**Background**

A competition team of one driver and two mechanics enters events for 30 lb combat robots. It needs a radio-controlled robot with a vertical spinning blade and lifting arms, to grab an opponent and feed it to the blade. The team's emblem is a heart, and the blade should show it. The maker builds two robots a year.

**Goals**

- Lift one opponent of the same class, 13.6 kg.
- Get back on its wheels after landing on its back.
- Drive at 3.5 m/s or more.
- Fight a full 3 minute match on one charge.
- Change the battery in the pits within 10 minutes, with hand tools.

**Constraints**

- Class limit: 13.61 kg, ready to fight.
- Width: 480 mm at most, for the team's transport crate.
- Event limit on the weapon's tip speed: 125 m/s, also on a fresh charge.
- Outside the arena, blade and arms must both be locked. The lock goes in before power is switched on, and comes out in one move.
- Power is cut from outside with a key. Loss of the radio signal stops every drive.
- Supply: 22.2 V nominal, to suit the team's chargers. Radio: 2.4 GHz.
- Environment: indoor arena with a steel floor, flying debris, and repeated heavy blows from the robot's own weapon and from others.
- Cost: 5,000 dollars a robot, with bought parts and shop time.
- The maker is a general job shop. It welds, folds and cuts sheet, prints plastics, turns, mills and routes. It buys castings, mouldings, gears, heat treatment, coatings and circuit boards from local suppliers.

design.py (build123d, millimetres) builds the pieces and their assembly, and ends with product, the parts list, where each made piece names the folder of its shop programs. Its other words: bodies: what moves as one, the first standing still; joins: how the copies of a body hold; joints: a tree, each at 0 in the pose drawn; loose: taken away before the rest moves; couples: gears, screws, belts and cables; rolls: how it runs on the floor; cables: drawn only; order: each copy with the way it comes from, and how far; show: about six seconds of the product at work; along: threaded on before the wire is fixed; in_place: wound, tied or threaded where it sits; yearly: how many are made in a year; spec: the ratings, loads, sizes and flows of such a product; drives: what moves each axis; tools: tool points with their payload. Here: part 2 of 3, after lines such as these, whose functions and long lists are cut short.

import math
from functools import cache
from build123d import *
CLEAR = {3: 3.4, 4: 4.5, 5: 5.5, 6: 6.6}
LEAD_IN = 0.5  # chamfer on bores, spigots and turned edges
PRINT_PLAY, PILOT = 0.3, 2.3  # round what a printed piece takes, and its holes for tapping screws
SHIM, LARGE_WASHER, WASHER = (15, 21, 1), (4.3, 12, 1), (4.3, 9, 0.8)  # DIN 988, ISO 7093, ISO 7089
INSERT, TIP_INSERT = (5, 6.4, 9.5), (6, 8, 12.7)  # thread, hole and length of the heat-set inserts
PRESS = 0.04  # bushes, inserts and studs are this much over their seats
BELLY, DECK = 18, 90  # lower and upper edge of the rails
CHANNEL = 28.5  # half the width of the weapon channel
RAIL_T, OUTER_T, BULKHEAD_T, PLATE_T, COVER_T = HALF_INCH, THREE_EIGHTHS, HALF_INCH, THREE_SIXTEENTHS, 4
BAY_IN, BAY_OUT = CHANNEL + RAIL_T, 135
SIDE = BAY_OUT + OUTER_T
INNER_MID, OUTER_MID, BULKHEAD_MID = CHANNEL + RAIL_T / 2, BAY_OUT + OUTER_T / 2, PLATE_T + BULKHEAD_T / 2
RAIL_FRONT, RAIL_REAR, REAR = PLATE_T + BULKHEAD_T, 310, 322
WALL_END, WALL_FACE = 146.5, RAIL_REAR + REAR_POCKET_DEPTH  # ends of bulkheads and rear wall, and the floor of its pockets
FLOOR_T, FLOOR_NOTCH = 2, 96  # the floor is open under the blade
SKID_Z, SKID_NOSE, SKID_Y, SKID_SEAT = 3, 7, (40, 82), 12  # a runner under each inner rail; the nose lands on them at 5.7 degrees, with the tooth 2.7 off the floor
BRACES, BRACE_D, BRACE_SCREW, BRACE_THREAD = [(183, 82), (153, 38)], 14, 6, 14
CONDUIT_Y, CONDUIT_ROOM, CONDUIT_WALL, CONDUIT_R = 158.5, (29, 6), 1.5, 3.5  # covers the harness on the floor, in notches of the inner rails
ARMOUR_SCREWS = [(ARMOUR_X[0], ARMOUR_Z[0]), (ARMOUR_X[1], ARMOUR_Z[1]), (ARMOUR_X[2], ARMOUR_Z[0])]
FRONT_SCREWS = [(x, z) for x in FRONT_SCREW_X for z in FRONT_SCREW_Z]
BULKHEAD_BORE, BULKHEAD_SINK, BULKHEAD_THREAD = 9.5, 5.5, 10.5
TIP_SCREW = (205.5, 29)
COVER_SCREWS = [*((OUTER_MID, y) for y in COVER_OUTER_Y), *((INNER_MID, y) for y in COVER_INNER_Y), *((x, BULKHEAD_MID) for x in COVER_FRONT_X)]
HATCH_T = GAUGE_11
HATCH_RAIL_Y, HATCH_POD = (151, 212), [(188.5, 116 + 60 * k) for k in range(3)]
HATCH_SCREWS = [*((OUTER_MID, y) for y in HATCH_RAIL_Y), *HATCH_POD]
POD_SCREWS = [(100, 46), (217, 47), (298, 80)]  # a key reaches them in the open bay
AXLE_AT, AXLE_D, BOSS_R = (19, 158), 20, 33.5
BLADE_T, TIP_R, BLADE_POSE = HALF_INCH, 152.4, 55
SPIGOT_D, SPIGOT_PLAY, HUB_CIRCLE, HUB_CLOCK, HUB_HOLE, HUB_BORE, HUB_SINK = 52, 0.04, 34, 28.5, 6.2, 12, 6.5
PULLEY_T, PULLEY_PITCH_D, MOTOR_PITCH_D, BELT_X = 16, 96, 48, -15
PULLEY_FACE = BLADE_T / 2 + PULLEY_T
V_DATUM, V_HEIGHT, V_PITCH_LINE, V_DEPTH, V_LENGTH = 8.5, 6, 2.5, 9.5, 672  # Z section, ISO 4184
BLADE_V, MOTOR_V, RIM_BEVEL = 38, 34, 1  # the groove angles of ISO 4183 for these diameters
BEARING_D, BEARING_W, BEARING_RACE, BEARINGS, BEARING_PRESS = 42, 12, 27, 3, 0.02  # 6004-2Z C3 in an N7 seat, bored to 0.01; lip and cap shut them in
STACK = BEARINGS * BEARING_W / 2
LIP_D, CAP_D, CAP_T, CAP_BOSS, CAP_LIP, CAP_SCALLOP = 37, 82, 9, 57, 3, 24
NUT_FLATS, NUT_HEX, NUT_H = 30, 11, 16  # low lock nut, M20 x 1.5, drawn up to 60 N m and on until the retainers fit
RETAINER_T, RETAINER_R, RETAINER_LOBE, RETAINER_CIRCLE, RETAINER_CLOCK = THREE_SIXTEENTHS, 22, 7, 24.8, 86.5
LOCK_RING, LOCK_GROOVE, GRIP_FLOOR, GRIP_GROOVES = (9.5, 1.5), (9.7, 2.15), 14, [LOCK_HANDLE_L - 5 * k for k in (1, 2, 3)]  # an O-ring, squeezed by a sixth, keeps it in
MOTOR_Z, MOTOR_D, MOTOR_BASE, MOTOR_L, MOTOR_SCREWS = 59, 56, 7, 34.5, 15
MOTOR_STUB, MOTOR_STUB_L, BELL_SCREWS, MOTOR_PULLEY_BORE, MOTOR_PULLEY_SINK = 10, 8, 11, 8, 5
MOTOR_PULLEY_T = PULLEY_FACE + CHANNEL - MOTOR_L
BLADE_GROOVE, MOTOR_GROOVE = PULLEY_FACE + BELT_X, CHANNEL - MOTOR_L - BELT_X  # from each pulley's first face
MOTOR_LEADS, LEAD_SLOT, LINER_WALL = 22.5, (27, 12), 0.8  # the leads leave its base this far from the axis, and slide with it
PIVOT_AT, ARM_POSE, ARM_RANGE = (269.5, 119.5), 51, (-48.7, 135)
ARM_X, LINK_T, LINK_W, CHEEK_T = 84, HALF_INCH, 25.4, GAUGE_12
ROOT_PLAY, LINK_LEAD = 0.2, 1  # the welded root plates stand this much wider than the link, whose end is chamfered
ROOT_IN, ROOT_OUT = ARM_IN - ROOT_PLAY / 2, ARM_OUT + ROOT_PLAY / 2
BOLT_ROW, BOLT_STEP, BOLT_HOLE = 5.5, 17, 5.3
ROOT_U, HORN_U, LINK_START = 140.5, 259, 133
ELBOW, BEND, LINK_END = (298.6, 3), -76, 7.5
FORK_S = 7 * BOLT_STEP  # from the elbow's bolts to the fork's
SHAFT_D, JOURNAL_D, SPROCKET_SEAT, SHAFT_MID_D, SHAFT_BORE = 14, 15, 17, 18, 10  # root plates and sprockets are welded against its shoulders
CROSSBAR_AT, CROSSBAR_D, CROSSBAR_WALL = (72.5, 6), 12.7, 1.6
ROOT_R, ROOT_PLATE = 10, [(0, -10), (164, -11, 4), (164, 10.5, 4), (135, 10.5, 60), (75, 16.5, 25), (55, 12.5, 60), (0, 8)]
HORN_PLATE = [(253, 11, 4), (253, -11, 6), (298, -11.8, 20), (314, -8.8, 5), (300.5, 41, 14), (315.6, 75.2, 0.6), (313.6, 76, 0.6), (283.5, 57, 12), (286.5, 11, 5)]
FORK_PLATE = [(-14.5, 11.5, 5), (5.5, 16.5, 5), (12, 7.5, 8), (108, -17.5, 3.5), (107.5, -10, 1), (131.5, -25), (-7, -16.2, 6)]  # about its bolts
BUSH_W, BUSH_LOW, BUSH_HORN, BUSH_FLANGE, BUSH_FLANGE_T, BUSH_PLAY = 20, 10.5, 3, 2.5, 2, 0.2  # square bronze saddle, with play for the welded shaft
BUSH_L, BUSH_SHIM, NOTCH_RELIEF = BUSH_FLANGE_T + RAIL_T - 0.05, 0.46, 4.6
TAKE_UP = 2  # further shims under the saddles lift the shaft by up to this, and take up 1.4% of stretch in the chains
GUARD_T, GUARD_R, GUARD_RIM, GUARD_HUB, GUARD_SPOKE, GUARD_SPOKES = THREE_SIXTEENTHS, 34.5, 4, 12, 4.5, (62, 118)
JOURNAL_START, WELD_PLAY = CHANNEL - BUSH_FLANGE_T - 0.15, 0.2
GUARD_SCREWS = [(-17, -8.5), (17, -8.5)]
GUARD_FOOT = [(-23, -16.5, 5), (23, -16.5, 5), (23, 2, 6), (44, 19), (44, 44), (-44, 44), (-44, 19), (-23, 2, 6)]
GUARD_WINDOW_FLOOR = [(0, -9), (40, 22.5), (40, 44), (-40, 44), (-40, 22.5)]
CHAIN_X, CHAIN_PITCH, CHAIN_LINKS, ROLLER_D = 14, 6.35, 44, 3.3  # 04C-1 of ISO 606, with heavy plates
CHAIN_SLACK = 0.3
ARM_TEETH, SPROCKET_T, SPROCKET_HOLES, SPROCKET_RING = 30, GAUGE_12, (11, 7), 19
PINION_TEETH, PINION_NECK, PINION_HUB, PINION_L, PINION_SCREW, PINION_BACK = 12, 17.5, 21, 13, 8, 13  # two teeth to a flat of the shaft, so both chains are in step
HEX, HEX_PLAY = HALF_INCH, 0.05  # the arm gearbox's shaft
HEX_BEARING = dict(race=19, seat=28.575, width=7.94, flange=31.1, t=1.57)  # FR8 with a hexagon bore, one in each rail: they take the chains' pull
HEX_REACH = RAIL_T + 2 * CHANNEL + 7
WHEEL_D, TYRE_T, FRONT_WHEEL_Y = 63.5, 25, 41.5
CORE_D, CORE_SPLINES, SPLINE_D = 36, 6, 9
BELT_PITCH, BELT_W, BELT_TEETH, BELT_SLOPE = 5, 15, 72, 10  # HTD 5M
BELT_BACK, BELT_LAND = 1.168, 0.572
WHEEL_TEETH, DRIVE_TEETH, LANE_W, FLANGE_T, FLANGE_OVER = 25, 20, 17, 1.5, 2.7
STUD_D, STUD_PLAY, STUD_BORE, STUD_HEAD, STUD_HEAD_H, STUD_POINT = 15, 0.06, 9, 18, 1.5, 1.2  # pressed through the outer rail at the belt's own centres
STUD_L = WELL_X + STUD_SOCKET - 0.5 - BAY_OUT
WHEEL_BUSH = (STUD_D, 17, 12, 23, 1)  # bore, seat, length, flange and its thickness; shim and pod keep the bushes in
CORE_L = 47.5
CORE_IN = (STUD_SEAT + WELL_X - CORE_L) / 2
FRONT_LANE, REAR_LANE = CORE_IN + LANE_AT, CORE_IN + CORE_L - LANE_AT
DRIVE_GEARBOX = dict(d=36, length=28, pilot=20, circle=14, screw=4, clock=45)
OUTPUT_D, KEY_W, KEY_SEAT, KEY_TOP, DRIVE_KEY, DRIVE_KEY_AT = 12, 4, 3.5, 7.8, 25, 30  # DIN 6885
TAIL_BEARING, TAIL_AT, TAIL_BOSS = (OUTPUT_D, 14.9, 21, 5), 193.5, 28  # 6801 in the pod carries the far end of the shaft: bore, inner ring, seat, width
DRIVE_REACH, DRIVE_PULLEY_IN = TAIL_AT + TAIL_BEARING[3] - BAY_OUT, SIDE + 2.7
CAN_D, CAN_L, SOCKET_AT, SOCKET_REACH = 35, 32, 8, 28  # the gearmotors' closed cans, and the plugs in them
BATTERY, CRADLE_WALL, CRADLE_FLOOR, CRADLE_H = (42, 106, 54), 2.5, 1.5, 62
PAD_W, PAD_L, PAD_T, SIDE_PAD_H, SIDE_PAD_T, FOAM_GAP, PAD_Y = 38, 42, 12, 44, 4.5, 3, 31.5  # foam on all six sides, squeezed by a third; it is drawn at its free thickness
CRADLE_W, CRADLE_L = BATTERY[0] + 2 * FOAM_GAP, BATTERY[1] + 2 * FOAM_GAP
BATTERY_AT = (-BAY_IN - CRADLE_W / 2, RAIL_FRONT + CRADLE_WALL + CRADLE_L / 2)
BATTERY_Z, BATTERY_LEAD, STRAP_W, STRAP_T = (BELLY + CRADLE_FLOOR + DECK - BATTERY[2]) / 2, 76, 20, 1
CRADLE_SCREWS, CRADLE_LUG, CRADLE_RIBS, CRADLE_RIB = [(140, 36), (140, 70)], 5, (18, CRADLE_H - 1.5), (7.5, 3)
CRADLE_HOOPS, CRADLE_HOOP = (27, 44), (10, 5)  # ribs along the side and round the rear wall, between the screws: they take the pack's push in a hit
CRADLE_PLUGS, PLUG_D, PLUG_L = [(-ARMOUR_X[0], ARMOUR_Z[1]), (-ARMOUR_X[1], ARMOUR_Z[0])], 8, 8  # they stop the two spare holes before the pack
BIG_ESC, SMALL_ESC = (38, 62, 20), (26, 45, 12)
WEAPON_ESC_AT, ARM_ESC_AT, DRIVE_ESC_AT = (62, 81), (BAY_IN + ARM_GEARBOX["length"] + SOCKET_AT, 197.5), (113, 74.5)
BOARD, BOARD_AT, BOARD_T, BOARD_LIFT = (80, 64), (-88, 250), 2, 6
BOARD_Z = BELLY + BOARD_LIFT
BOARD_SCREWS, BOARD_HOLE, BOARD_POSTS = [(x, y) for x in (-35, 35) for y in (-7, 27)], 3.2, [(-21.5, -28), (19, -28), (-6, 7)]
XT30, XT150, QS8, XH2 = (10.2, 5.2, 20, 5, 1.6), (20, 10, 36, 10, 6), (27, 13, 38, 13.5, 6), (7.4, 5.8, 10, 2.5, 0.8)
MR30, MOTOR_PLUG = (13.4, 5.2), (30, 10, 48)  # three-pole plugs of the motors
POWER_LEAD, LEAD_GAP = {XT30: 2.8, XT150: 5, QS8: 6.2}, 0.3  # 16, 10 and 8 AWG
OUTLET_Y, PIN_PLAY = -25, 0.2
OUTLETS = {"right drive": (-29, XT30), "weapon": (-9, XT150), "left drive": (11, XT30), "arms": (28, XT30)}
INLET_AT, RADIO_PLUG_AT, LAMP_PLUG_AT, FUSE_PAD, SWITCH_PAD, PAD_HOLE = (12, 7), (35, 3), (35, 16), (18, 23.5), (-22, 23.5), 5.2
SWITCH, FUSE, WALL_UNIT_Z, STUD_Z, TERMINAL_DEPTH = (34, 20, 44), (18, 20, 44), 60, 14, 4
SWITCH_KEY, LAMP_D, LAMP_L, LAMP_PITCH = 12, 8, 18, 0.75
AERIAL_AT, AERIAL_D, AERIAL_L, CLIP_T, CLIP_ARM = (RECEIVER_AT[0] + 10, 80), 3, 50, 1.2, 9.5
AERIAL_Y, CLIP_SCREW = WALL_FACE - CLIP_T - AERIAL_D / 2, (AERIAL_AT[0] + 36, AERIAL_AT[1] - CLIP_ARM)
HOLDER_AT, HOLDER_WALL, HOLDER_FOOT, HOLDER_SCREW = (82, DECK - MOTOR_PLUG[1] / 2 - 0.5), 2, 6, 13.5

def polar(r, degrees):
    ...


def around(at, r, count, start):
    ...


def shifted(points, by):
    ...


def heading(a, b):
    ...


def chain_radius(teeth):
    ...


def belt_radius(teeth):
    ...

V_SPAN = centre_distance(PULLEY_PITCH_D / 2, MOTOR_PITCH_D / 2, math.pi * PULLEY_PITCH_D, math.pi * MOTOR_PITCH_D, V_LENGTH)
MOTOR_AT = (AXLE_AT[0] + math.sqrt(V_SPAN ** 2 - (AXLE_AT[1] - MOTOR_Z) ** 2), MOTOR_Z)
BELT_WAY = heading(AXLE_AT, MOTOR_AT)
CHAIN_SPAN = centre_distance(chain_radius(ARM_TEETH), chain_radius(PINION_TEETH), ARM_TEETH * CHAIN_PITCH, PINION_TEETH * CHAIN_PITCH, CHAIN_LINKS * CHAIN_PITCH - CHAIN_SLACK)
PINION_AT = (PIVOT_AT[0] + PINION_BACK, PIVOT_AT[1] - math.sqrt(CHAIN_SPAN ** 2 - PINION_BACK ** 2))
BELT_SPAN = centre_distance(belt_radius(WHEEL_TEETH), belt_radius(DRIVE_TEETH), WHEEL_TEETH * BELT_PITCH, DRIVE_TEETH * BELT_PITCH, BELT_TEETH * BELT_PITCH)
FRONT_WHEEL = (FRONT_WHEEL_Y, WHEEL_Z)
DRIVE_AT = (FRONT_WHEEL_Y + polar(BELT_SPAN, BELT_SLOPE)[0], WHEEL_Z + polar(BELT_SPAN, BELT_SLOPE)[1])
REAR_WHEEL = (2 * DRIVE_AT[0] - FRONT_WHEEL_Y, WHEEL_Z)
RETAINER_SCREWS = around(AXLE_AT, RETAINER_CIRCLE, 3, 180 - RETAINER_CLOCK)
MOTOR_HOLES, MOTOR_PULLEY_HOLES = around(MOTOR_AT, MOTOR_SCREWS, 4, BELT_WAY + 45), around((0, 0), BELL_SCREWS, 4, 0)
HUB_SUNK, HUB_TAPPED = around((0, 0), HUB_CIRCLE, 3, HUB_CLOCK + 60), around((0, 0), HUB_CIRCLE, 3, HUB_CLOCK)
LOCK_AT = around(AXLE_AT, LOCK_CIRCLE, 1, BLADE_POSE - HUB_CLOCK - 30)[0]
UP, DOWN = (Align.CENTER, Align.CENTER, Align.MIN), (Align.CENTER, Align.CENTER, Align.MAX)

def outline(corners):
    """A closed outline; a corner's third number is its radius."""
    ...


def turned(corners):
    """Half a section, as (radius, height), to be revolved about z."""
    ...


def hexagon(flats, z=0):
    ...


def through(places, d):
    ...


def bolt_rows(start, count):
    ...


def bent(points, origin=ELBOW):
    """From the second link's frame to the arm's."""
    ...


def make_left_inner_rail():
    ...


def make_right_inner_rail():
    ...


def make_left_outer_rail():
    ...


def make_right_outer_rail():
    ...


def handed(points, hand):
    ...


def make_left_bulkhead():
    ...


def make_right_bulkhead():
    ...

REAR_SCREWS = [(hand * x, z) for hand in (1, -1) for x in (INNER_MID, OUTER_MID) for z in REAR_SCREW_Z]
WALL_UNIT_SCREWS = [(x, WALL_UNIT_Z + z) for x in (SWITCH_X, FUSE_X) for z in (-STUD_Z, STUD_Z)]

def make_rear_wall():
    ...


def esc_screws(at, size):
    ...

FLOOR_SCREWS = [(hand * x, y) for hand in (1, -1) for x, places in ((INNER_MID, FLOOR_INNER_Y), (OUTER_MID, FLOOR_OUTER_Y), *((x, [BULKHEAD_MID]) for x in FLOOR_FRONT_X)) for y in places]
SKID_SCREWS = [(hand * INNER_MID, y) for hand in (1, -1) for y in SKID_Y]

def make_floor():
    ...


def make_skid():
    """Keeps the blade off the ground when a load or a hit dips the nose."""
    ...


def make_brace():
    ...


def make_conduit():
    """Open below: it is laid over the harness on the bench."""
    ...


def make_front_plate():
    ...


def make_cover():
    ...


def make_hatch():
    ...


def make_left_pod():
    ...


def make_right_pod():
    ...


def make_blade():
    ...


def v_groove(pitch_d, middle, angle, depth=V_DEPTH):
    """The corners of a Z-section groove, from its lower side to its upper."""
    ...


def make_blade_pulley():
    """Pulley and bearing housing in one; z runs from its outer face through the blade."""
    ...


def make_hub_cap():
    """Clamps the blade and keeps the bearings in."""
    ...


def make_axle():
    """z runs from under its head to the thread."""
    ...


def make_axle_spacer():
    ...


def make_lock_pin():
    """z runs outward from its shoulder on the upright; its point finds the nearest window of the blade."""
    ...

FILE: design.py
def make_nut_retainer():
    with BuildPart() as retainer:
        with BuildSketch() as plate:
            Circle(RETAINER_R)
            with PolarLocations(RETAINER_CIRCLE, 3):
                Circle(RETAINER_LOBE)
            fillet([v for v in plate.vertices() if abs(math.hypot(v.X, v.Y) - RETAINER_R) < 0.01 and abs(v.Y) > 0.01], 4)
            RegularPolygon(NUT_FLATS / 2 + 0.25, 6, major_radius=False, mode=Mode.SUBTRACT)
        extrude(amount=RETAINER_T)
        through(around((0, 0), RETAINER_CIRCLE, 3, 0), CLEAR[5])
    return retainer.part


def make_motor_pulley():
    """z runs from the motor's bell outward."""
    rim, bore = MOTOR_PITCH_D / 2 + V_PITCH_LINE, MOTOR_STUB / 2
    with BuildPart() as pulley:
        revolve(turned([(bore + LEAD_IN, 0), (rim - LEAD_IN, 0), (rim, LEAD_IN), *v_groove(MOTOR_PITCH_D, MOTOR_GROOVE, MOTOR_V), (rim, MOTOR_PULLEY_T - LEAD_IN),
                        (rim - LEAD_IN, MOTOR_PULLEY_T), (bore, MOTOR_PULLEY_T), (bore, LEAD_IN)]), Axis.Z)
        with Locations(Plane.XY.offset(MOTOR_PULLEY_T)), Locations(*MOTOR_PULLEY_HOLES):
            CounterBoreHole(CLEAR[4] / 2, MOTOR_PULLEY_BORE / 2, MOTOR_PULLEY_SINK)
    return pulley.part


# ---------------------------------------------------------------- arms
def arm_shaft_end():
    """From the end inward: the seat of the root plates, the journal and the seat of the sprocket."""
    end, journal, seat, shoulder = SHAFT_D / 2, JOURNAL_D / 2, SPROCKET_SEAT / 2, CHAIN_X - SPROCKET_T / 2
    return [(end - LEAD_IN, ROOT_OUT), (end, ROOT_OUT - LEAD_IN), (end, ROOT_IN), (journal, ROOT_IN), (journal, JOURNAL_START), (seat, JOURNAL_START), (seat, shoulder), (SHAFT_MID_D / 2, shoulder)]


def make_arm_shaft():
    half = [(SHAFT_BORE / 2, ROOT_OUT), *arm_shaft_end()]
    with BuildPart() as shaft:
        revolve(turned(half + [(r, -z) for r, z in half[::-1]]), Axis.Z)
    return shaft.part


def make_crossbar():
    with BuildPart() as bar:
        Cylinder(CROSSBAR_D / 2, 2 * ROOT_OUT)
        Hole(CROSSBAR_D / 2 - CROSSBAR_WALL)
    return bar.part


ROOT_BOLTS, HORN_BOLTS = bolt_rows(ROOT_U, 2), bolt_rows(HORN_U, 2)
LINK_BOLTS = bolt_rows(-BOLT_STEP / 2, 2)
ELBOW_BOLTS, FORK_AT = bent(LINK_BOLTS), bent([(FORK_S, 0)])[0]


def make_root_plate():
    with BuildPart() as plate:
        with BuildSketch():
            add(outline(ROOT_PLATE))
            Circle(ROOT_R)
        extrude(amount=CHEEK_T)
        through([(0, 0)], SHAFT_D + WELD_PLAY)
        through([CROSSBAR_AT], CROSSBAR_D + WELD_PLAY)
        through(ROOT_BOLTS, CLEAR[5])
    return plate.part


FIRST_LINK_HOLES = bolt_rows(ROOT_U, 3) + bolt_rows(HORN_U - BOLT_STEP, 3)
SECOND_LINK_HOLES = bolt_rows(-BOLT_STEP / 2, 3) + bolt_rows(FORK_S - 1.5 * BOLT_STEP, 3)


def first_link_outline():
    """Its far end is mitred to the second link."""
    c, s = polar(1, BEND)
    mitre = lambda v: ELBOW[0] + (v - ELBOW[1]) * c / s + (LINK_W / 2 + 0.2) / s
    return outline([(LINK_START, -LINK_W / 2, 1), (mitre(-LINK_W / 2), -LINK_W / 2, 1), (mitre(LINK_W / 2), LINK_W / 2, 1), (LINK_START, LINK_W / 2, 1)])


def second_link_outline():
    start, end = -BOLT_STEP / 2 - LINK_END + 1.5, FORK_S + BOLT_STEP / 2 + LINK_END
    return outline([(start, -LINK_W / 2, 1), (end - 2, -LINK_W / 2, 6), (end - 2, LINK_W / 2 - 6, 3), (end - 7, LINK_W / 2, 3), (start, LINK_W / 2, 1)])


def make_first_link():
    with BuildPart() as link:
        extrude(first_link_outline(), LINK_T)
        through(FIRST_LINK_HOLES, BOLT_HOLE)
        with BuildSketch(Plane.XZ), Locations((LINK_START, 0), (LINK_START, LINK_T)):
            RegularPolygon(LINK_LEAD, 4)
        extrude(amount=LINK_W, both=True, mode=Mode.SUBTRACT)
    return link.part


def make_second_link():
    with BuildPart() as link:
        extrude(second_link_outline(), LINK_T)
        through(SECOND_LINK_HOLES, BOLT_HOLE)
    return link.part


def make_horn_plate():
    with BuildPart() as plate:
        extrude(outline(HORN_PLATE), CHEEK_T)
        through(HORN_BOLTS + ELBOW_BOLTS, BOLT_HOLE)
    return plate.part


def make_fork_plate():
    with BuildPart() as plate:
        extrude(outline(FORK_PLATE), CHEEK_T)
        through(bent(LINK_BOLTS, (0, 0)), BOLT_HOLE)
    return plate.part


def sprocket_teeth(teeth):
    """ISO 606 tooth form, with a roller's seat on the x axis."""
    pitch_r, seat, flank = chain_radius(teeth), 0.52 * ROLLER_D, 0.12 * ROLLER_D * (teeth + 2)
    tip_r = pitch_r + 0.36 * CHAIN_PITCH
    c, s = polar(1, 64 - 45 / teeth)
    end, centre = (pitch_r - seat * c, seat * s), (pitch_r - (seat + flank) * c, (seat + flank) * s)
    far = math.hypot(*centre)
    tip = polar(tip_r, heading((0, 0), centre) - math.degrees(math.acos((far ** 2 + tip_r ** 2 - flank ** 2) / (2 * far * tip_r))))
    x, y = polar(flank, (heading(centre, end) + heading(centre, tip)) / 2)
    middle, flip = (centre[0] + x, centre[1] + y), lambda p: (p[0], -p[1])
    with BuildSketch() as gap:
        with BuildLine():
            ThreePointArc(end, (pitch_r - seat, 0), flip(end))
            ThreePointArc(flip(end), flip(middle), flip(tip))
            Polyline(flip(tip), (tip_r + 1, -tip[1]), (tip_r + 1, tip[1]), tip)
            ThreePointArc(tip, middle, end)
        make_face()
    with BuildSketch() as wheel:
        Circle(tip_r)
        with PolarLocations(0, teeth):
            add(gap.sketch, mode=Mode.SUBTRACT)
    return wheel.sketch


def make_arm_sprocket():
    with BuildPart() as sprocket:
        extrude(sprocket_teeth(ARM_TEETH), SPROCKET_T)
        through([(0, 0)], SPROCKET_SEAT + WELD_PLAY)
        through(around((0, 0), SPROCKET_RING, 5, 0), SPROCKET_HOLES[0])
        through(around((0, 0), SPROCKET_RING, 5, 36), SPROCKET_HOLES[1])
    return sprocket.part


def guard_blank():
    with BuildSketch() as windows:
        Circle(GUARD_R - GUARD_RIM)
        add(outline(GUARD_WINDOW_FLOOR), mode=Mode.INTERSECT)
        Circle(GUARD_HUB, mode=Mode.SUBTRACT)
        for angle in GUARD_SPOKES:
            Rectangle(2 * GUARD_R, GUARD_SPOKE, rotation=angle, mode=Mode.SUBTRACT)
        fillet(windows.vertices(), 2.5)
    with BuildSketch() as guard:
        Circle(GUARD_R)
        add(outline(GUARD_FOOT), mode=Mode.INTERSECT)
        fillet([v for v in guard.vertices() if abs(math.hypot(v.X, v.Y) - GUARD_R) < 0.01], 7)
        add(windows.sketch, mode=Mode.SUBTRACT)
        with Locations((0, -GUARD_R / 2)):
            SlotCenterToCenter(GUARD_R, JOURNAL_D + 0.4, rotation=90, mode=Mode.SUBTRACT)
    return guard.sketch


def make_chain_guard():
    """Stands higher than the chains, and keeps the arm shaft in its saddle; its slots follow the shims."""
    with BuildPart() as guard:
        extrude(guard_blank(), GUARD_T)
        with BuildSketch(), Locations(*shifted(GUARD_SCREWS, (0, -TAKE_UP / 2))):
            SlotCenterToCenter(TAKE_UP, CLEAR[5], rotation=90)
        extrude(amount=GUARD_T, mode=Mode.SUBTRACT)
    return guard.part


def bush_outline(grown):
    half = BUSH_W / 2 + grown
    with BuildSketch() as saddle:
        add(outline([(-half, -BUSH_LOW - max(grown, 0), 0.5), (half, -BUSH_LOW - max(grown, 0), 0.5), (half, BUSH_HORN), (-half, BUSH_HORN)]))
        with Locations((0, BUSH_HORN)):
            SlotCenterToCenter(2 * BUSH_HORN, JOURNAL_D + BUSH_PLAY, rotation=90, mode=Mode.SUBTRACT)
    return saddle.sketch


BUSH_BODY = -0.03  # under the width of its notch, on each side


def make_half_bush():
    """The chains pull the shaft down into it. It is square, so it can't turn; flange and guard shut its shims in."""
    with BuildPart() as saddle:
        extrude(bush_outline(BUSH_FLANGE), BUSH_FLANGE_T)
        extrude(bush_outline(BUSH_BODY), BUSH_L)
    return saddle.part


def make_chain_shim():
    with BuildPart() as shim:
        with BuildSketch():
            RectangleRounded(BUSH_W - 0.4, RAIL_T - 0.4, 1)
        extrude(amount=BUSH_SHIM)
    return shim.part


# ---------------------------------------------------------------- drive
def pulley_teeth(teeth, clock=0):
    """HTD 5M grooves, one of them at the angle clock."""
    r = belt_radius(teeth) - BELT_LAND
    with BuildSketch() as wheel:
        Circle(r)
        with PolarLocations(r, teeth, clock):
            add(outline([(0.3, 2), (-2.2, 1.4, 1.2), (-2.2, -1.4, 1.2), (0.3, -2)]), mode=Mode.SUBTRACT)
    return wheel.sketch


def core_splines():
    with BuildSketch() as splines:
        Circle(CORE_D / 2)
        with PolarLocations(CORE_D / 2, CORE_SPLINES):
            Circle(SPLINE_D / 2)
    return splines.sketch


def make_wheel_core():
    """Pulley and splined tyre seat in one."""
    flange = belt_radius(WHEEL_TEETH) + FLANGE_OVER
    with BuildPart() as core:
        Cylinder(flange, FLANGE_T, align=UP)
        extrude(Plane.XY.offset(FLANGE_T) * pulley_teeth(WHEEL_TEETH, 180), LANE_W)
        with Locations((0, 0, FLANGE_T + LANE_W)):
            Cylinder(flange + 1, CORE_L - TYRE_T - FLANGE_T - LANE_W - 1, align=UP)
        extrude(Plane.XY.offset(CORE_L) * core_splines(), -TYRE_T - 1)
        with Locations((0, 0, CORE_L)):
            Hole(WHEEL_BUSH[1] / 2)
        with BuildSketch(Plane.XY.offset(CORE_L)), PolarLocations(CORE_D / 2 - 3, CORE_SPLINES):
            Circle(3.5)
        extrude(amount=-TYRE_T, mode=Mode.SUBTRACT)
        with PolarLocations(13, 10):
            Cylinder(2.6, FLANGE_T + LANE_W, align=UP, mode=Mode.SUBTRACT)
    return core.part


def make_tyre():
    with BuildPart() as tyre:
        Cylinder(WHEEL_D / 2, TYRE_T, align=UP)
        extrude(core_splines(), TYRE_T, mode=Mode.SUBTRACT)
    return tyre.part


def make_drive_pulley():
    """One lane for each belt; z runs outward from the rail. The end of its keyway stops it one way, the bearing in the pod the other."""
    front, rear = FRONT_LANE + LANE_W / 2 - DRIVE_PULLEY_IN, REAR_LANE - LANE_W / 2 - DRIVE_PULLEY_IN
    length, keyway = REAR_LANE + BELT_W / 2 + 0.5 - DRIVE_PULLEY_IN, BAY_OUT + DRIVE_KEY_AT + DRIVE_KEY / 2 + 0.1 - DRIVE_PULLEY_IN
    with BuildPart() as pulley:
        extrude(pulley_teeth(DRIVE_TEETH), front)
        with Locations((0, 0, front)):
            Cylinder(belt_radius(DRIVE_TEETH) + 2, rear - front, align=UP)
        extrude(Plane.XY.offset(rear) * pulley_teeth(DRIVE_TEETH, 180 / DRIVE_TEETH), length - rear)
        Cylinder(TAIL_BEARING[1] / 2, TAIL_AT - 0.2 - DRIVE_PULLEY_IN, align=UP)
        Hole((OUTPUT_D + PRINT_PLAY) / 2)
        Box(KEY_TOP, KEY_W + PRINT_PLAY, keyway, align=(Align.MIN, Align.CENTER, Align.MIN), mode=Mode.SUBTRACT)
    return pulley.part


def stud_outside():
    journal, seat = (STUD_D - STUD_PLAY) / 2, (STUD_D + PRESS) / 2
    return [(journal - STUD_POINT, STUD_L), (journal, STUD_L - STUD_POINT), (journal, OUTER_T), (seat, OUTER_T - LEAD_IN), (seat, 0), (STUD_HEAD / 2, 0), (STUD_HEAD / 2, -STUD_HEAD_H)]


def make_wheel_stud():
    """z runs outward from under its head."""
    with BuildPart() as stud:
        revolve(turned([(STUD_BORE / 2, STUD_L), *stud_outside(), (STUD_BORE / 2, -STUD_HEAD_H)]), Axis.Z)
    return stud.part


# ---------------------------------------------------------------- electrics, made
def make_battery_cradle():
    """The right inner rail is its fourth wall. A lug holds it to that rail, and two plugs in the bulkhead."""
    outer, end, (rib, rib_t), (hoop, hoop_t) = -CRADLE_W / 2 - CRADLE_WALL, CRADLE_L / 2 + CRADLE_WALL, CRADLE_RIB, CRADLE_HOOP
    screws = shifted(CRADLE_SCREWS, (-BATTERY_AT[1], -BELLY))
    with BuildPart() as cradle:
        extrude(outline([(CRADLE_W / 2, -end), (CRADLE_W / 2, end), (outer, end, 3), (outer, -end)]), CRADLE_H)
        with BuildSketch(*[Plane.XY.offset(z) for z in CRADLE_RIBS]):
            add(outline([(outer, -end), (outer, end - 3), (outer - rib, end - 18, 10), (outer - rib, 15 - end, 10)]))
        extrude(amount=rib_t / 2, both=True)
        with BuildSketch(*[Plane.XY.offset(z) for z in CRADLE_HOOPS]):
            add(outline([(outer, -end), (CRADLE_W / 2, 0), (CRADLE_W / 2, end + hoop), (outer - hoop, end + hoop, 6), (outer - hoop, 15 - end, 10)]))
        extrude(amount=hoop_t / 2, both=True)
        with Locations((0, 0, CRADLE_FLOOR)):
            Box(CRADLE_W, CRADLE_L, CRADLE_H, align=UP, mode=Mode.SUBTRACT)
        with BuildSketch(Plane.YZ.offset(CRADLE_W / 2)):
            add(outline([(end, screws[0][1] - 8), (screws[0][0] + 5, screws[0][1] - 5, 3), (screws[1][0] + 5, screws[1][1] + 5, 3), (end, screws[1][1] + 8)]))
            with Locations(*screws):
                Circle(CLEAR[4] / 2, mode=Mode.SUBTRACT)
        extrude(amount=-CRADLE_LUG)
        with BuildSketch(Plane.XZ.offset(end)), Locations(*shifted(CRADLE_PLUGS, (-BATTERY_AT[0], -BELLY))):
            Circle(PLUG_D / 2 - 0.05)
        extrude(amount=PLUG_L)
        chamfer(cradle.edges().group_by(Axis.Y)[0], 1)
        with BuildSketch(Plane.XZ.offset(-end)), Locations((0, BATTERY_LEAD - BELLY + 5)):
            RectangleRounded(18, 20, 4)
        extrude(amount=CRADLE_WALL, mode=Mode.SUBTRACT)
    return cradle.part


def foam_pad(height, t):
    with BuildPart() as pad:
        with BuildSketch():
            RectangleRounded(PAD_W, height, 4)
        extrude(amount=t)
    return pad.part


def make_battery_pad():
    return foam_pad(PAD_L, PAD_T)


def make_side_pad():
    return foam_pad(SIDE_PAD_H, SIDE_PAD_T)


def make_board_tray():
    """Keeps the board's copper off the floor, and bears the push on its plugs."""
    with BuildPart() as tray:
        with BuildSketch():
            RectangleRounded(*BOARD, 3)
        extrude(amount=1.5)
        with Locations(*BOARD_SCREWS, *BOARD_POSTS):
            Cylinder(3.5, BOARD_LIFT, align=UP)
        through(BOARD_SCREWS, CLEAR[3])
    return tray.part


def make_plug_holder():
    """The weapon motor's plug lies in it, and the cover keeps it there; x runs from the rail."""
    reach, (w, h, length) = WEAPON_ESC_AT[0] - BAY_IN, (size + 2 * PRINT_PLAY for size in MOTOR_PLUG)
    floor = -MOTOR_PLUG[1] / 2
    with BuildPart() as holder:
        with BuildSketch(Plane.XY.offset(floor - HOLDER_WALL)):
            Rectangle(reach, 10, align=(Align.MIN, Align.CENTER))
            with Locations((reach, 0)):
                RectangleRounded(w + 2 * HOLDER_WALL, length + 2 * HOLDER_WALL, 2)
        extrude(amount=HOLDER_WALL + MOTOR_PLUG[1])
        Box(HOLDER_FOOT, 10, HOLDER_SCREW + 5, align=(Align.MIN, Align.CENTER, Align.MAX))
        with Locations((reach, 0, floor)):
            Box(w, length, h, align=UP, mode=Mode.SUBTRACT)
        with Locations((reach, 0, -2)):
            Box(13.2, 2 * length, h, align=UP, mode=Mode.SUBTRACT)
        with Locations(Plane.YZ), Locations((0, -HOLDER_SCREW)):
            Hole(CLEAR[4] / 2)
    return holder.part


def make_lead_liner():
    """Keeps the weapon motor's leads off the edges of their slot."""
    slot = lambda grown: SlotOverall(LEAD_SLOT[0] + grown, LEAD_SLOT[1] + grown)
    with BuildPart() as liner:
        with BuildSketch():
            slot(-PRINT_PLAY)
        extrude(amount=RAIL_T)
        with BuildSketch(Plane.XY.offset(RAIL_T)):
            slot(2)
        extrude(amount=1.5)
        with BuildSketch():
            slot(-PRINT_PLAY - 2 * LINER_WALL)
        extrude(amount=RAIL_T + 1.5, mode=Mode.SUBTRACT)
        fillet(liner.faces().sort_by(Axis.Z)[-1].inner_wires()[0].edges(), 1)
    return liner.part


def pins(at, plug):
    return [(at[0] + way * plug[3] / 2, at[1]) for way in (-1, 1)]


BOARD_PLUGS = [*(((x, OUTLET_Y), plug) for x, plug in OUTLETS.values()), (INLET_AT, QS8), (RADIO_PLUG_AT, XH2), (LAMP_PLUG_AT, XH2)]


def make_power_board():
    with BuildPart() as board:
        with BuildSketch():
            RectangleRounded(*BOARD, 3)
        extrude(amount=BOARD_T)
        through(BOARD_SCREWS, BOARD_HOLE)
        through([FUSE_PAD, SWITCH_PAD], PAD_HOLE)
        for at, plug in BOARD_PLUGS:
            through(pins(at, plug), plug[4] + PIN_PLAY)
    return board.part


# ---------------------------------------------------------------- bought: screws, bearings, belts and chain
BUTTON = {3: (5.7, 1.65, 2), 4: (7.6, 2.2, 2.5), 5: (9.5, 2.75, 3), 6: (10.5, 3.3, 4), 10: (17.5, 5.5, 6)}  # ISO 7380: head, height, key
CAP = {4: (7, 4, 3), 5: (8.5, 5, 4), 6: (10, 6, 5)}  # ISO 4762
LOCK_NUT = {3: (5.5, 2.4, 4), 4: (7, 3.2, 5), 5: (8, 4.7, 6.2), 20: (NUT_FLATS, NUT_HEX, NUT_H)}  # flats, hexagon, height


@cache
def make_button_screw(d, length):
    head, k, key = BUTTON[d]
    with BuildPart() as screw:
        with BuildSketch(Plane.XZ):
            with BuildLine():
                Polyline((0.62 * key, k), (0, k), (0, -length), (0.4 * d, -length), (d / 2, 0.1 * d - length), (d / 2, 0), (head / 2, 0), (head / 2, 0.15 * k))
                RadiusArc((head / 2, 0.15 * k), (0.62 * key, k), -0.6 * head)
            make_face()
        revolve(axis=Axis.Z)
        extrude(hexagon(key, k), -0.6 * k, mode=Mode.SUBTRACT)
    return screw.part

@cache
def make_cap_screw(d, length):
    head, k, key = CAP[d]
    with BuildPart() as screw:
        revolve(turned([(0, -length), (0.4 * d, -length), (d / 2, 0.1 * d - length), (d / 2, 0), (head / 2, 0), (head / 2, 0.9 * k), (head / 2 - 0.1 * k, k), (0, k)]), Axis.Z)
        extrude(hexagon(key, k), -0.55 * k, mode=Mode.SUBTRACT)
    return screw.part


@cache
def make_tapping_screw(length):
    with BuildPart() as screw:
        revolve(turned([(0, -length), (0.3, -length), (1.45, 2.3 - length), (1.45, 0), (2.75, 0), (2.75, 1.4), (1.8, 2.4), (0, 2.4)]), Axis.Z)
        with Locations((0, 0, 2.4)), PolarLocations(0, 2, 0, 180):
            Box(2.8, 0.7, 2.6, mode=Mode.SUBTRACT)
    return screw.part


def make_set_screw():
    with BuildPart() as screw:
        Cylinder(2, 4, align=DOWN)
        extrude(hexagon(2), -2, mode=Mode.SUBTRACT)
    return screw.part


def make_lock_nut(d):
    flats, m, h = LOCK_NUT[d]
    corner, edge = flats * 0.58, flats * 0.05
    with BuildPart() as nut:
        extrude(hexagon(flats), h)
        revolve(turned([(d / 2, 0), (flats / 2, 0), (corner, edge), (corner, m - edge), (flats * 0.47, m), (flats * 0.47, h, flats * 0.07), (d * 0.58, h), (d * 0.58, h - edge / 2), (d / 2, h - edge / 2)]),
                Axis.Z, mode=Mode.INTERSECT)
    return nut.part


def make_nut(d, flats, h):
    corner, edge = flats * 0.58, flats * 0.05
    with BuildPart() as nut:
        extrude(hexagon(flats), h)
        revolve(turned([(d / 2, 0), (flats / 2, 0), (corner, edge), (corner, h - edge), (flats / 2, h), (d / 2, h)]), Axis.Z, mode=Mode.INTERSECT)
    return nut.part


def make_ring(bore, outside, length, align=UP):
    with BuildPart() as ring:
        Cylinder(outside / 2, length, align=align)
        Hole(bore / 2)
    return ring.part


def make_race(bore, outside, seat, width=BEARING_W):
    """One ring of a ball bearing, with its corners broken on the seat's diameter."""
    with BuildPart() as ring:
        add(make_ring(bore, outside, width))
        chamfer([e for e in ring.edges().filter_by(GeomType.CIRCLE) if abs(e.radius - seat / 2) < 0.01], width / 20)
    return ring.part


def make_flanged_bush(bore, seat, length, flange, t):
    body = (seat + PRESS) / 2
    with BuildPart() as bush:
        revolve(turned([(bore / 2, t), (bore / 2, t - length), (body - 0.3, t - length), (body, t - length + 0.3), (body, 0), (flange / 2, 0), (flange / 2, t)]), Axis.Z)
    return bush.part


def make_hex_bearing(outer):
    """One ring; z = 0 lies on the rail, under the flange."""
    race, seat, width, flange, t = HEX_BEARING.values()
    body = seat / 2
    with BuildPart() as ring:
        if outer:
            revolve(turned([(race / 2 + 0.3, t), (race / 2 + 0.3, t - width), (body - 0.3, t - width), (body, t - width + 0.3), (body, 0), (flange / 2, 0), (flange / 2, t)]), Axis.Z)
        else:
            with Locations((0, 0, t)):
                Cylinder(race / 2, width, align=DOWN)
            extrude(hexagon(HEX, t), -width, mode=Mode.SUBTRACT)
    return ring.part


def make_insert(thread, hole, length):
    """As it sits, with its knurl melted into the wall of the hole"""
    return make_ring(thread, hole + PRESS, length, DOWN)


def make_lock_ring():
    with BuildPart() as ring:
        Torus(sum(LOCK_RING) / 2, LOCK_RING[1] / 2)
    return ring.part


def make_battery_strap():
    """Goes round the pack, and stands up in a loop that a finger pulls it out by."""
    half, top = BATTERY[0] / 2, BATTERY[2]
    band = lambda out: outline([(-half - out, -out, 3 + out), (half + out, -out, 3 + out), (half + out, top + out + 1, 3 + out), (0, top + 6.5 + out, 20 + out), (-half - out, top + out + 1, 3 + out)])
    with BuildPart() as strap:
        extrude(Plane.XZ * band(STRAP_T), STRAP_W / 2, both=True)
        extrude(Plane.XZ * band(0), STRAP_W / 2, both=True, mode=Mode.SUBTRACT)
    return strap.part


def make_key(length):
    """Lies along the shaft's z, on the floor of its keyway."""
    with BuildPart() as key:
        with BuildSketch(Plane.YZ.offset(KEY_SEAT)):
            SlotOverall(length, KEY_W, rotation=90)
        extrude(amount=KEY_W)
    return key.part


def loop_point(s, r1, r2, span, arc1, arc2, out=0, slack=0):
    """On a loop round a wheel at the origin and one on the x axis: s from the first wheel's far side, clockwise, and out from the pitch line."""
    a = math.degrees(math.asin((r1 - r2) / span))
    wrap1, run, wrap2 = arc1 * (90 + a) / 360, span * polar(1, a)[0], arc2 * (90 - a) / 360
    half = wrap1 + run + slack / 2 + wrap2
    s %= 2 * half
    side, s = (1, s) if s <= half else (-1, 2 * half - s)
    if s < wrap1:
        x, y = polar(r1 + out, 180 - 360 * s / arc1)
    elif s < half - wrap2:
        (x, y), (dx, dy) = polar(r1 + out, 90 - a), polar((s - wrap1) * run / (run + slack / 2), -a)
        x, y = x + dx, y + dy
    else:
        x, y = polar(r2 + out, 360 * (half - s) / arc2)
        x += span
    return x, side * y


def loop_line(r1, r2, span):
    a = math.degrees(math.asin((r1 - r2) / span))
    first, second = polar(r1, 90 - a), (span + polar(r2, 90 - a)[0], polar(r2, 90 - a)[1])
    with BuildLine() as loop:
        Line(first, second)
        ThreePointArc(second, (span + r2, 0), (second[0], -second[1]))
        Line((second[0], -second[1]), (first[0], -first[1]))
        ThreePointArc((first[0], -first[1]), (-r1, 0), first)
    return loop.wire()


def make_weapon_belt():
    """Drawn without its cogs, and with its flanks midway between the two grooves'"""
    line = loop_line(PULLEY_PITCH_D / 2, MOTOR_PITCH_D / 2, V_SPAN)
    start = Plane((-PULLEY_PITCH_D / 2, 0, 0), x_dir=(-1, 0, 0), z_dir=(0, 1, 0))
    with BuildPart() as belt:
        sweep(start * outline(v_groove(0, 0, (BLADE_V + MOTOR_V) / 2, V_HEIGHT)), line)
    return belt.part


def make_drive_belt():
    r1, r2 = belt_radius(WHEEL_TEETH), belt_radius(DRIVE_TEETH)
    tooth = [(-1.75, 0), (-1.07, 1.6), (0, 2.05), (1.07, 1.6), (1.75, 0)]
    inside = [loop_point(k * BELT_PITCH + s, r1, r2, BELT_SPAN, WHEEL_TEETH * BELT_PITCH, DRIVE_TEETH * BELT_PITCH, -BELT_LAND - depth) for k in range(BELT_TEETH) for s, depth in tooth]
    with BuildPart() as belt:
        with BuildSketch():
            add(Face(loop_line(r1 + BELT_BACK, r2 + BELT_BACK, BELT_SPAN)))
            Polygon(*inside, align=None, mode=Mode.SUBTRACT)
        extrude(amount=BELT_W / 2, both=True)
    return belt.part


def make_chain():
    """Its runs are drawn straight, without their sag"""
    plate, leaf, inner, outer, pin = 6, 1, 3.1, 5.3, 8.9
    joints = [loop_point(k * CHAIN_PITCH, chain_radius(ARM_TEETH), chain_radius(PINION_TEETH), CHAIN_SPAN, ARM_TEETH * CHAIN_PITCH, PINION_TEETH * CHAIN_PITCH, slack=CHAIN_SLACK)
              for k in range(CHAIN_LINKS)]
    links = [Location(((p[0] + q[0]) / 2, (p[1] + q[1]) / 2, 0), (0, 0, heading(p, q))) for p, q in zip(joints, joints[1:] + joints[:1])]
    with BuildSketch() as cheek:
        SlotCenterToCenter(CHAIN_PITCH, plate)
        with Locations((0, 6.2), (0, -6.2)):
            Circle(4, mode=Mode.SUBTRACT)
    with BuildPart() as chain:
        with Locations(*joints):
            Cylinder(ROLLER_D / 2, inner)
            Cylinder(1.15, pin)
        for width, places in ((inner, links[::2]), (outer, links[1::2])):
            with BuildSketch(Plane.XY.offset(width / 2), Plane.XY.offset(-width / 2 - leaf)), Locations(*places):
                add(cheek.sketch)
            extrude(amount=leaf)
    return chain.part


def make_pinion():
    with BuildPart() as pinion:
        extrude(sprocket_teeth(PINION_TEETH), SPROCKET_T / 2, both=True)
        Cylinder(PINION_NECK / 2, PINION_SCREW, align=UP)
        with Locations((0, 0, PINION_L - SPROCKET_T / 2)):
            Cylinder(PINION_HUB / 2, 7, align=DOWN)
        extrude(hexagon(HEX), PINION_L, both=True, mode=Mode.SUBTRACT)
        with Locations(Plane.XZ), Locations((0, PINION_SCREW)):
            Cylinder(2, PINION_HUB, align=UP, mode=Mode.SUBTRACT)
    return pinion.part


# ---------------------------------------------------------------- bought: motors and electrics
def make_weapon_stator():
    with BuildPart() as stator:
        Cylinder(MOTOR_D / 2, MOTOR_BASE, align=UP)
        chamfer(stator.edges().filter_by(GeomType.CIRCLE), 0.8)
        with BuildSketch(Plane.XY.offset(MOTOR_BASE)):
            Circle(MOTOR_D / 2 - 3.5)
            with PolarLocations(MOTOR_D / 2 - 7, 12):
                Rectangle(10, 2, mode=Mode.SUBTRACT)
        extrude(amount=MOTOR_L - MOTOR_BASE - 7)
        with Locations((0, 0, 2)):
            Cylinder(MOTOR_STUB / 2 + 0.05, MOTOR_L, align=UP, mode=Mode.SUBTRACT)
        with PolarLocations(MOTOR_SCREWS, 4):
            Cylinder(2, 9, align=UP, mode=Mode.SUBTRACT)
    return stator.part


def make_weapon_rotor():
    r, stub, skirt = MOTOR_D / 2, MOTOR_STUB / 2 - 0.015, MOTOR_BASE + 0.5
    with BuildPart() as rotor:
        revolve(turned([(0, 3), (stub, 3), (stub, MOTOR_L - 6.5), (r - 3, MOTOR_L - 6.5), (r - 3, skirt), (r - 0.6, skirt), (r, skirt + 0.6), (r, MOTOR_L - 1.5), (r - 1.5, MOTOR_L), (stub, MOTOR_L),
                        (stub, MOTOR_L + MOTOR_STUB_L - 0.5), (stub - 0.5, MOTOR_L + MOTOR_STUB_L), (0, MOTOR_L + MOTOR_STUB_L)]), Axis.Z)
        with Locations((0, 0, MOTOR_L)), Locations(*MOTOR_PULLEY_HOLES):
            Cylinder(2, 6.5, align=DOWN, mode=Mode.SUBTRACT)
    return rotor.part


def make_gearmotor(d, length, pilot, circle, screw, clock):
    """Planetary gearbox and enclosed motor, with its plug pushed in; its face is z = 0 and the plug looks toward -x."""
    with BuildPart() as case:
        Cylinder(d / 2, length, align=DOWN)
        chamfer(case.edges().filter_by(GeomType.CIRCLE), 0.6)
        Cylinder(pilot / 2 - 0.02, 3, align=UP)
        with Locations((0, 0, -length)):
            Cylinder(CAN_D / 2, CAN_L, align=DOWN)
        with Locations((0, 0, -length - SOCKET_AT)):
            Box(SOCKET_REACH, MR30[1], MR30[0], align=(Align.MAX, Align.CENTER, Align.CENTER))
            Box(CAN_D / 2 + 2, MR30[1] + 2, MR30[0] + 2, align=(Align.MAX, Align.CENTER, Align.CENTER))
        chamfer(case.edges().group_by(Axis.Z)[0], 2)
        with PolarLocations(circle, 4, clock):
            Cylinder(screw / 2, 10, align=DOWN, mode=Mode.SUBTRACT)
        with Locations((0, 0, 3)):
            Cylinder(OUTPUT_D / 2 + 0.05, 18, align=DOWN, mode=Mode.SUBTRACT)
    return case.part


def make_drive_shaft():
    with BuildPart() as shaft:
        with Locations((0, 0, DRIVE_REACH)):
            Cylinder(OUTPUT_D / 2 - 0.015, DRIVE_REACH + 14.8, align=DOWN)
        chamfer(shaft.edges().group_by(Axis.Z)[-1], LEAD_IN)
        with Locations((0, 0, DRIVE_KEY_AT)):
            add(make_key(DRIVE_KEY), mode=Mode.SUBTRACT)
    return shaft.part


def make_hex_shaft():
    with BuildPart() as shaft:
        extrude(hexagon(HEX - HEX_PLAY, HEX_REACH), 3.2 - HEX_REACH)
        chamfer(shaft.edges().group_by(Axis.Z)[-1], LEAD_IN)
        with Locations((0, 0, 3.2)):
            Cylinder(OUTPUT_D / 2 - 0.015, 18, align=DOWN)
    return shaft.part


def make_controller(size):
    with BuildPart() as case:
        Box(*size, align=UP)
        fillet(case.edges().filter_by(Axis.Z), 2)
        with Locations((0, 0, size[2])), GridLocations(4, 0, int(size[0] // 4) - 1, 1):
            Box(2, size[1] - 10, 3, align=DOWN, mode=Mode.SUBTRACT)
        with Locations(*esc_screws((0, 0), size)):
            Cylinder(1.5, 6, align=UP, mode=Mode.SUBTRACT)
    return case.part


def make_block(size, radius):
    with BuildPart() as block:
        Box(*size, align=UP)
        fillet(block.edges().filter_by(Axis.Y), radius)
    return block.part


def make_plug(plug):
    """A keyed socket on its pins, with its plug pushed in."""
    w, h, length, _, pin = plug
    key = h / 3
    with BuildPart() as pair:
        extrude(outline([(-w / 2, -h / 2), (w / 2 - key, -h / 2), (w / 2, key - h / 2), (w / 2, h / 2 - key), (w / 2 - key, h / 2), (-w / 2, h / 2)]), length)
        with Locations((0, h / 2, length / 2)):
            Box(w, 1, 0.5, mode=Mode.SUBTRACT)
        with Locations(*pins((0, 0, 0), plug)):
            Cylinder(pin / 2, 2 * (BOARD_T + 1))
    return pair.part


def make_wall_unit(size, keyed):
    """Switch or fuse holder; its back is y = 0, and its two leads go into insulated sockets, where screws clamp them."""
    with BuildPart() as unit:
        Box(size[0], size[1] - 8, size[2], align=(Align.CENTER, Align.MAX, Align.CENTER))
        fillet(unit.edges().filter_by(Axis.Y), 3)
        with BuildSketch(Plane.XZ), Locations((0, -STUD_Z), (0, STUD_Z)):
            Circle(6.5)
        extrude(amount=size[1])
        with BuildSketch(Plane.XZ.offset(size[1])), Locations((0, -STUD_Z), (0, STUD_Z)):
            Circle((POWER_LEAD[QS8] + LEAD_GAP) / 2)
        extrude(amount=-TERMINAL_DEPTH, mode=Mode.SUBTRACT)
        with Locations(*[Plane((6.5, 3 - size[1], z), z_dir=(1, 0, 0)) for z in (-STUD_Z, STUD_Z)]):
            Cylinder(1.5, 2, align=DOWN, mode=Mode.SUBTRACT)
        with BuildSketch(Plane.XZ), Locations((0, -STUD_Z), (0, STUD_Z)):
            Circle(2)
        extrude(amount=8, mode=Mode.SUBTRACT)
        if keyed:
            with BuildSketch(Plane.XZ):
                Circle(SWITCH_KEY / 2 - 1)
                RegularPolygon(2, 6, major_radius=False, mode=Mode.SUBTRACT)
            extrude(amount=WALL_FACE - REAR + 1)
    return unit.part


def make_motor_plug():
    """Socket and plug, pushed together along y."""
    w, h, length = MOTOR_PLUG
    with BuildPart() as pair:
        Box(w, length, h)
        chamfer(pair.edges().filter_by(Axis.Y).group_by(Axis.X)[-1], h / 3)
        with Locations((0, 0, h / 2)):
            Box(w, 0.5, 1, mode=Mode.SUBTRACT)
    return pair.part


def make_aerial():
    with BuildPart() as aerial:
        Cylinder(AERIAL_D / 2, AERIAL_L, align=UP)
        fillet(aerial.edges().group_by(Axis.Z)[-1], 1)
    return aerial.part


def make_aerial_clip():
    loop = AERIAL_D / 2 + CLIP_T
    with BuildPart() as clip:
        with BuildSketch(Plane.XZ):
            Rectangle(CLIP_ARM + 5, 2 * CLIP_T, align=Align.MIN)
            with Locations((0, loop)):
                Circle(loop)
                Circle(AERIAL_D / 2, mode=Mode.SUBTRACT)
        extrude(amount=5, both=True)
        fillet(clip.edges().filter_by(Axis.Z).group_by(Axis.X)[-1], 4)
        through([(CLIP_ARM, 0)], 4.4)
    return clip.part


def make_lamp():
    """Bezel, lens and threaded barrel; z = 0 lies on the wall."""
    with BuildPart() as lamp:
        revolve(turned([(0, -LAMP_L), (LAMP_D / 2, -LAMP_L), (LAMP_D / 2, 0), (5, 0), (5, 1), (4.5, 1.5), (2.5, 1.5), (2.5, 2.5, 0.9), (0, 2.5)]), Axis.Z)
    return lamp.part


# ---------------------------------------------------------------- places
def across(x, at=(0, 0), angle=0, way=1):
    """A place on an axis parallel to x: z points along way, and x at that angle from the rear toward the top."""
    return Location(Plane((x, *at), x_dir=(0, *polar(1, angle)), z_dir=(way, 0, 0)))


def facing(y, at=(0, 0), way=-1):
    """A place on a plane across the robot, with z toward the front or, turned over, toward the rear."""
    return Location(Plane((at[0], y, at[1]), x_dir=(-way, 0, 0), z_dir=(0, way, 0)))


def level(z, at=(0, 0), way=1):
    return Location(Plane((*at, z), x_dir=(way, 0, 0), z_dir=(0, 0, way)))


def on_arm(x, at=(0, 0), angle=0):
    """A place in the arms' plane; z points to the robot's right."""
    return across(x, PIVOT_AT, 180 - ARM_POSE, -1) * Location((*at, 0), (0, 0, angle))


def on_blade(x, at=(0, 0)):
    return across(x, AXLE_AT, 180 + BLADE_POSE, -1) * Location((*at, 0))


def spot(place):
    return place.position.Y, place.position.Z


def run(corners, radius, sideways=0):
    """A lead's points and headings along straight runs that meet in bends of that radius; sideways sets it beside its neighbours."""
    corners = [Vector(c) for c in corners]
    ways = [(b - a).normalized() for a, b in zip(corners, corners[1:])]
    beside = Vector(1, 0, 0)
    points = [(corners[0] + beside * sideways, ways[0])]
    for corner, a, b in zip(corners[1:], ways, ways[1:]):
        angle = a.get_angle(b)
        reach = radius * math.tan(math.radians(angle / 2))
        points.append((corner - a * reach + beside * sideways, a))
        beside = beside.rotate(Axis((0, 0, 0), a.cross(b)), angle)
        points.append((corner + b * reach + beside * sideways, b))
    points.append((corners[-1] + beside * sideways, ways[-1]))
    return [["frame", [round(v, 2) for v in p], [round(v, 3) for v in way]] for p, way in points]


def leads(colours, d, corners, radius=None):
    gap = d + LEAD_GAP
    spread = (len(colours) - 1) * gap / 2
    return [{"d": d, "finish": f"{colour} rubber", "through": run(corners, radius or 3.2 * d + spread, k * gap - spread)} for k, colour in enumerate(colours)]


HANDS = (1, -1)
CHEEK_FACES = [hand * ARM_X + shift for hand in HANDS for shift in (LINK_T / 2 + CHEEK_T, -LINK_T / 2)]  # left outer, left inner, right inner, right outer
ROOT_FACES = [x + way * ROOT_PLAY / 2 for x, way in zip(CHEEK_FACES, (1, -1, 1, -1))]
ARM_BOLTS = {hand: [ROOT_BOLTS[k] for k in ((0, 3) if hand > 0 else (1, 2))] + HORN_BOLTS[1:3] + ELBOW_BOLTS + bent(LINK_BOLTS, FORK_AT) for hand in HANDS}
CHAIN_WAY = heading(PIVOT_AT, PINION_AT)
WHEELS = [(hand, at, 1 if at is FRONT_WHEEL else -1) for hand in HANDS for at in (FRONT_WHEEL, REAR_WHEEL)]

if __name__ == "__main__":
    def wheel(hand, at, flip, z):
        """On a wheel's axis, z from the pulley end of its core; the rear wheels are turned round, so that each belt has a lane."""
        start = CORE_IN if flip > 0 else CORE_IN + CORE_L
        return across(hand * (start + flip * z), at, heading(at, DRIVE_AT), hand * flip)

    button, cap, tapping = make_button_screw, make_cap_screw, make_tapping_screw
    front_plate, cover, hatch, retainer, spacer = make_front_plate(), make_cover(), make_hatch(), make_nut_retainer(), make_axle_spacer()
    root_plate, horn_plate, fork_plate, first_link, second_link = make_root_plate(), make_horn_plate(), make_fork_plate(), make_first_link(), make_second_link()
    sprocket, guard, half_bush, chain, pinion, set_screw = make_arm_sprocket(), make_chain_guard(), make_half_bush(), make_chain(), make_pinion(), make_set_screw()
    core, tyre, drive_pulley, drive_belt, stud, wheel_bush = make_wheel_core(), make_tyre(), make_drive_pulley(), make_drive_belt(), make_wheel_stud(), make_flanged_bush(*WHEEL_BUSH)
    inner_ring, outer_ring = make_race(AXLE_D, BEARING_RACE, AXLE_D), make_race(BEARING_RACE + 0.6, BEARING_D, BEARING_D)
    drive_case, drive_shaft, drive_key = make_gearmotor(**DRIVE_GEARBOX), make_drive_shaft(), make_key(DRIVE_KEY)
    tail_inner = make_race(OUTPUT_D, TAIL_BEARING[1], OUTPUT_D, TAIL_BEARING[3])
    tail_outer = make_race(TAIL_BEARING[1] + 0.6, TAIL_BEARING[2], TAIL_BEARING[2], TAIL_BEARING[3])
    hex_inner, hex_outer, chain_shim, brace = make_hex_bearing(False), make_hex_bearing(True), make_chain_shim(), make_brace()
    insert, tip_insert, arm_nut, board_nut = make_insert(*INSERT), make_insert(*TIP_INSERT), make_lock_nut(5), make_lock_nut(3)
    skid, shim, large_washer, washer = make_skid(), make_ring(*SHIM), make_ring(*LARGE_WASHER), make_ring(*WASHER)
    small_controller, small_plug, signal_plug, battery_pad, side_pad = make_controller(SMALL_ESC), make_plug(XT30), make_plug(XH2), make_battery_pad(), make_side_pad()
    pad_z = BATTERY_Z + SIDE_PAD_H / 2
    board_top, on_washer = level(BOARD_Z + BOARD_T, BOARD_AT), REAR + LARGE_WASHER[2]
    assembly = Compound(children=[
        across(CHANNEL) * make_left_inner_rail(),  # Left inner rail-1
        across(-BAY_IN) * make_right_inner_rail(),  # Right inner rail-1
        across(BAY_OUT) * make_left_outer_rail(),  # Left outer rail-1
        across(-SIDE) * make_right_outer_rail(),  # Right outer rail-1
        facing(RAIL_FRONT) * make_left_bulkhead(),  # Left bulkhead-1
        facing(RAIL_FRONT) * make_right_bulkhead(),  # Right bulkhead-1
        facing(REAR) * make_rear_wall(),  # Rear wall-1
        level(BELLY - FLOOR_T) * make_floor(),  # Floor-1
        *[across(-CHANNEL, at) * brace for at in BRACES],  # Brace
        level(BELLY, (0, CONDUIT_Y)) * make_conduit(),  # Conduit-1
        *[across(hand * BAY_IN, at, 0, hand) * button(6, 25) for hand in HANDS for at in BRACES],  # Brace screw
        *[facing(PLATE_T + BULKHEAD_SINK, at) * cap(5, 16) for hand in HANDS for at in handed(FRONT_SCREWS, hand)],  # Bulkhead screw
        *[facing(on_washer, at, 1) * button(4, 20) for at in REAR_SCREWS],  # Rear screw
        *[facing(REAR, at, 1) * large_washer for at in REAR_SCREWS + WALL_UNIT_SCREWS + [CLIP_SCREW]],  # Wall washer
        *[level(BELLY - FLOOR_T, at, -1) * button(4, 8) for at in FLOOR_SCREWS],  # Floor screw
        *[level(0, (hand * INNER_MID, 0)) * skid for hand in HANDS],  # Skid
        *[level(SKID_SEAT, at, -1) * button(4, 12) for at in SKID_SCREWS],  # Skid screw
        facing(PLATE_T) * front_plate,  # Front plate-1
        facing(0, way=1) * front_plate,  # Front plate-2
        *[facing(0, at) * button(10, 16) for hand in HANDS for at in handed(ARMOUR_SCREWS, hand)],  # Armour screw
        *[facing(0, (hand * TIP_SCREW[0], TIP_SCREW[1])) * button(6, 16) for hand in HANDS],  # Tip screw
        level(DECK) * cover,  # Cover-1
        level(DECK + COVER_T, way=-1) * cover,  # Cover-2
        *[level(DECK + COVER_T, at) * button(5, 12) for hand in HANDS for at in handed(COVER_SCREWS, hand)],  # Cover screw
        Location() * make_left_pod(),  # Left pod-1
        Location() * make_right_pod(),  # Right pod-1
        *[across(hand * SIDE, at, 0, -hand) * insert for hand in HANDS for at in POD_SCREWS],  # Pod insert
        *[level(DECK, at) * insert for hand in HANDS for at in handed(HATCH_POD, hand)],  # Hatch insert
        *[facing(PLATE_T, (hand * TIP_SCREW[0], TIP_SCREW[1])) * tip_insert for hand in HANDS],  # Tip insert
        *[across(hand * BAY_OUT, at, 0, -hand) * button(5, 16) for hand in HANDS for at in POD_SCREWS],  # Pod screw
        level(DECK) * hatch,  # Hatch-1
        level(DECK + HATCH_T, way=-1) * hatch,  # Hatch-2
        *[level(DECK + HATCH_T, at) * button(5, 10) for hand in HANDS for at in handed(HATCH_SCREWS, hand)],  # Hatch screw
        # weapon
        on_blade(BLADE_T / 2) * make_blade(),  # Blade-1
        across(-PULLEY_FACE, AXLE_AT, 180 + BLADE_POSE - 2 * HUB_CLOCK) * make_blade_pulley(),  # Blade pulley-1
        across(BLADE_T / 2, AXLE_AT, 180 + BLADE_POSE - 2 * HUB_CLOCK) * make_hub_cap(),  # Hub cap-1
        *[on_blade(HUB_SINK - PULLEY_FACE, at) * cap(6, 30) for at in HUB_SUNK],  # Hub screw
        *[across(BLADE_T / 2 + CAP_T, spot(on_blade(0, at))) * cap(6, 30) for at in HUB_TAPPED],  # Hub screw
        *[across(k * BEARING_W - STACK, AXLE_AT) * inner_ring for k in range(BEARINGS)],  # Bearing inner ring
        *[across(k * BEARING_W - STACK, AXLE_AT) * outer_ring for k in range(BEARINGS)],  # Bearing outer ring
        *[across(hand * STACK, AXLE_AT, 0, hand) * spacer for hand in HANDS],  # Axle spacer
        across(BAY_IN, AXLE_AT, 180 - RETAINER_CLOCK, -1) * make_axle(),  # Axle-1
        across(-BAY_IN, AXLE_AT, 180 - RETAINER_CLOCK, -1) * make_lock_nut(20),  # Axle nut-1
        *[across(hand * BAY_IN, AXLE_AT, 180 - RETAINER_CLOCK, hand) * retainer for hand in HANDS],  # Nut retainer
        *[across(hand * (BAY_IN + RETAINER_T), at, 0, hand) * button(5, 16) for hand in HANDS for at in RETAINER_SCREWS],  # Retainer screw
        across(CHANNEL, MOTOR_AT, BELT_WAY + 45, -1) * make_weapon_stator(),  # Weapon motor stator-1
        across(CHANNEL, MOTOR_AT, 0, -1) * make_weapon_rotor(),  # Weapon motor rotor-1
        *[across(BAY_IN + WASHER[2], at) * cap(4, 20) for at in MOTOR_HOLES],  # Motor screw
        *[across(BAY_IN, at) * washer for at in MOTOR_HOLES],  # Motor washer
        across(CHANNEL - MOTOR_L, MOTOR_AT, 0, -1) * make_motor_pulley(),  # Motor pulley-1
        *[across(MOTOR_PULLEY_SINK - PULLEY_FACE, at, 0, -1) * cap(4, 16) for at in shifted(MOTOR_PULLEY_HOLES, MOTOR_AT)],  # Motor pulley screw
        across(BELT_X, AXLE_AT, BELT_WAY) * make_weapon_belt(),  # Weapon belt-1
        across(BAY_IN, LOCK_AT) * make_lock_pin(),  # Lock pin-1
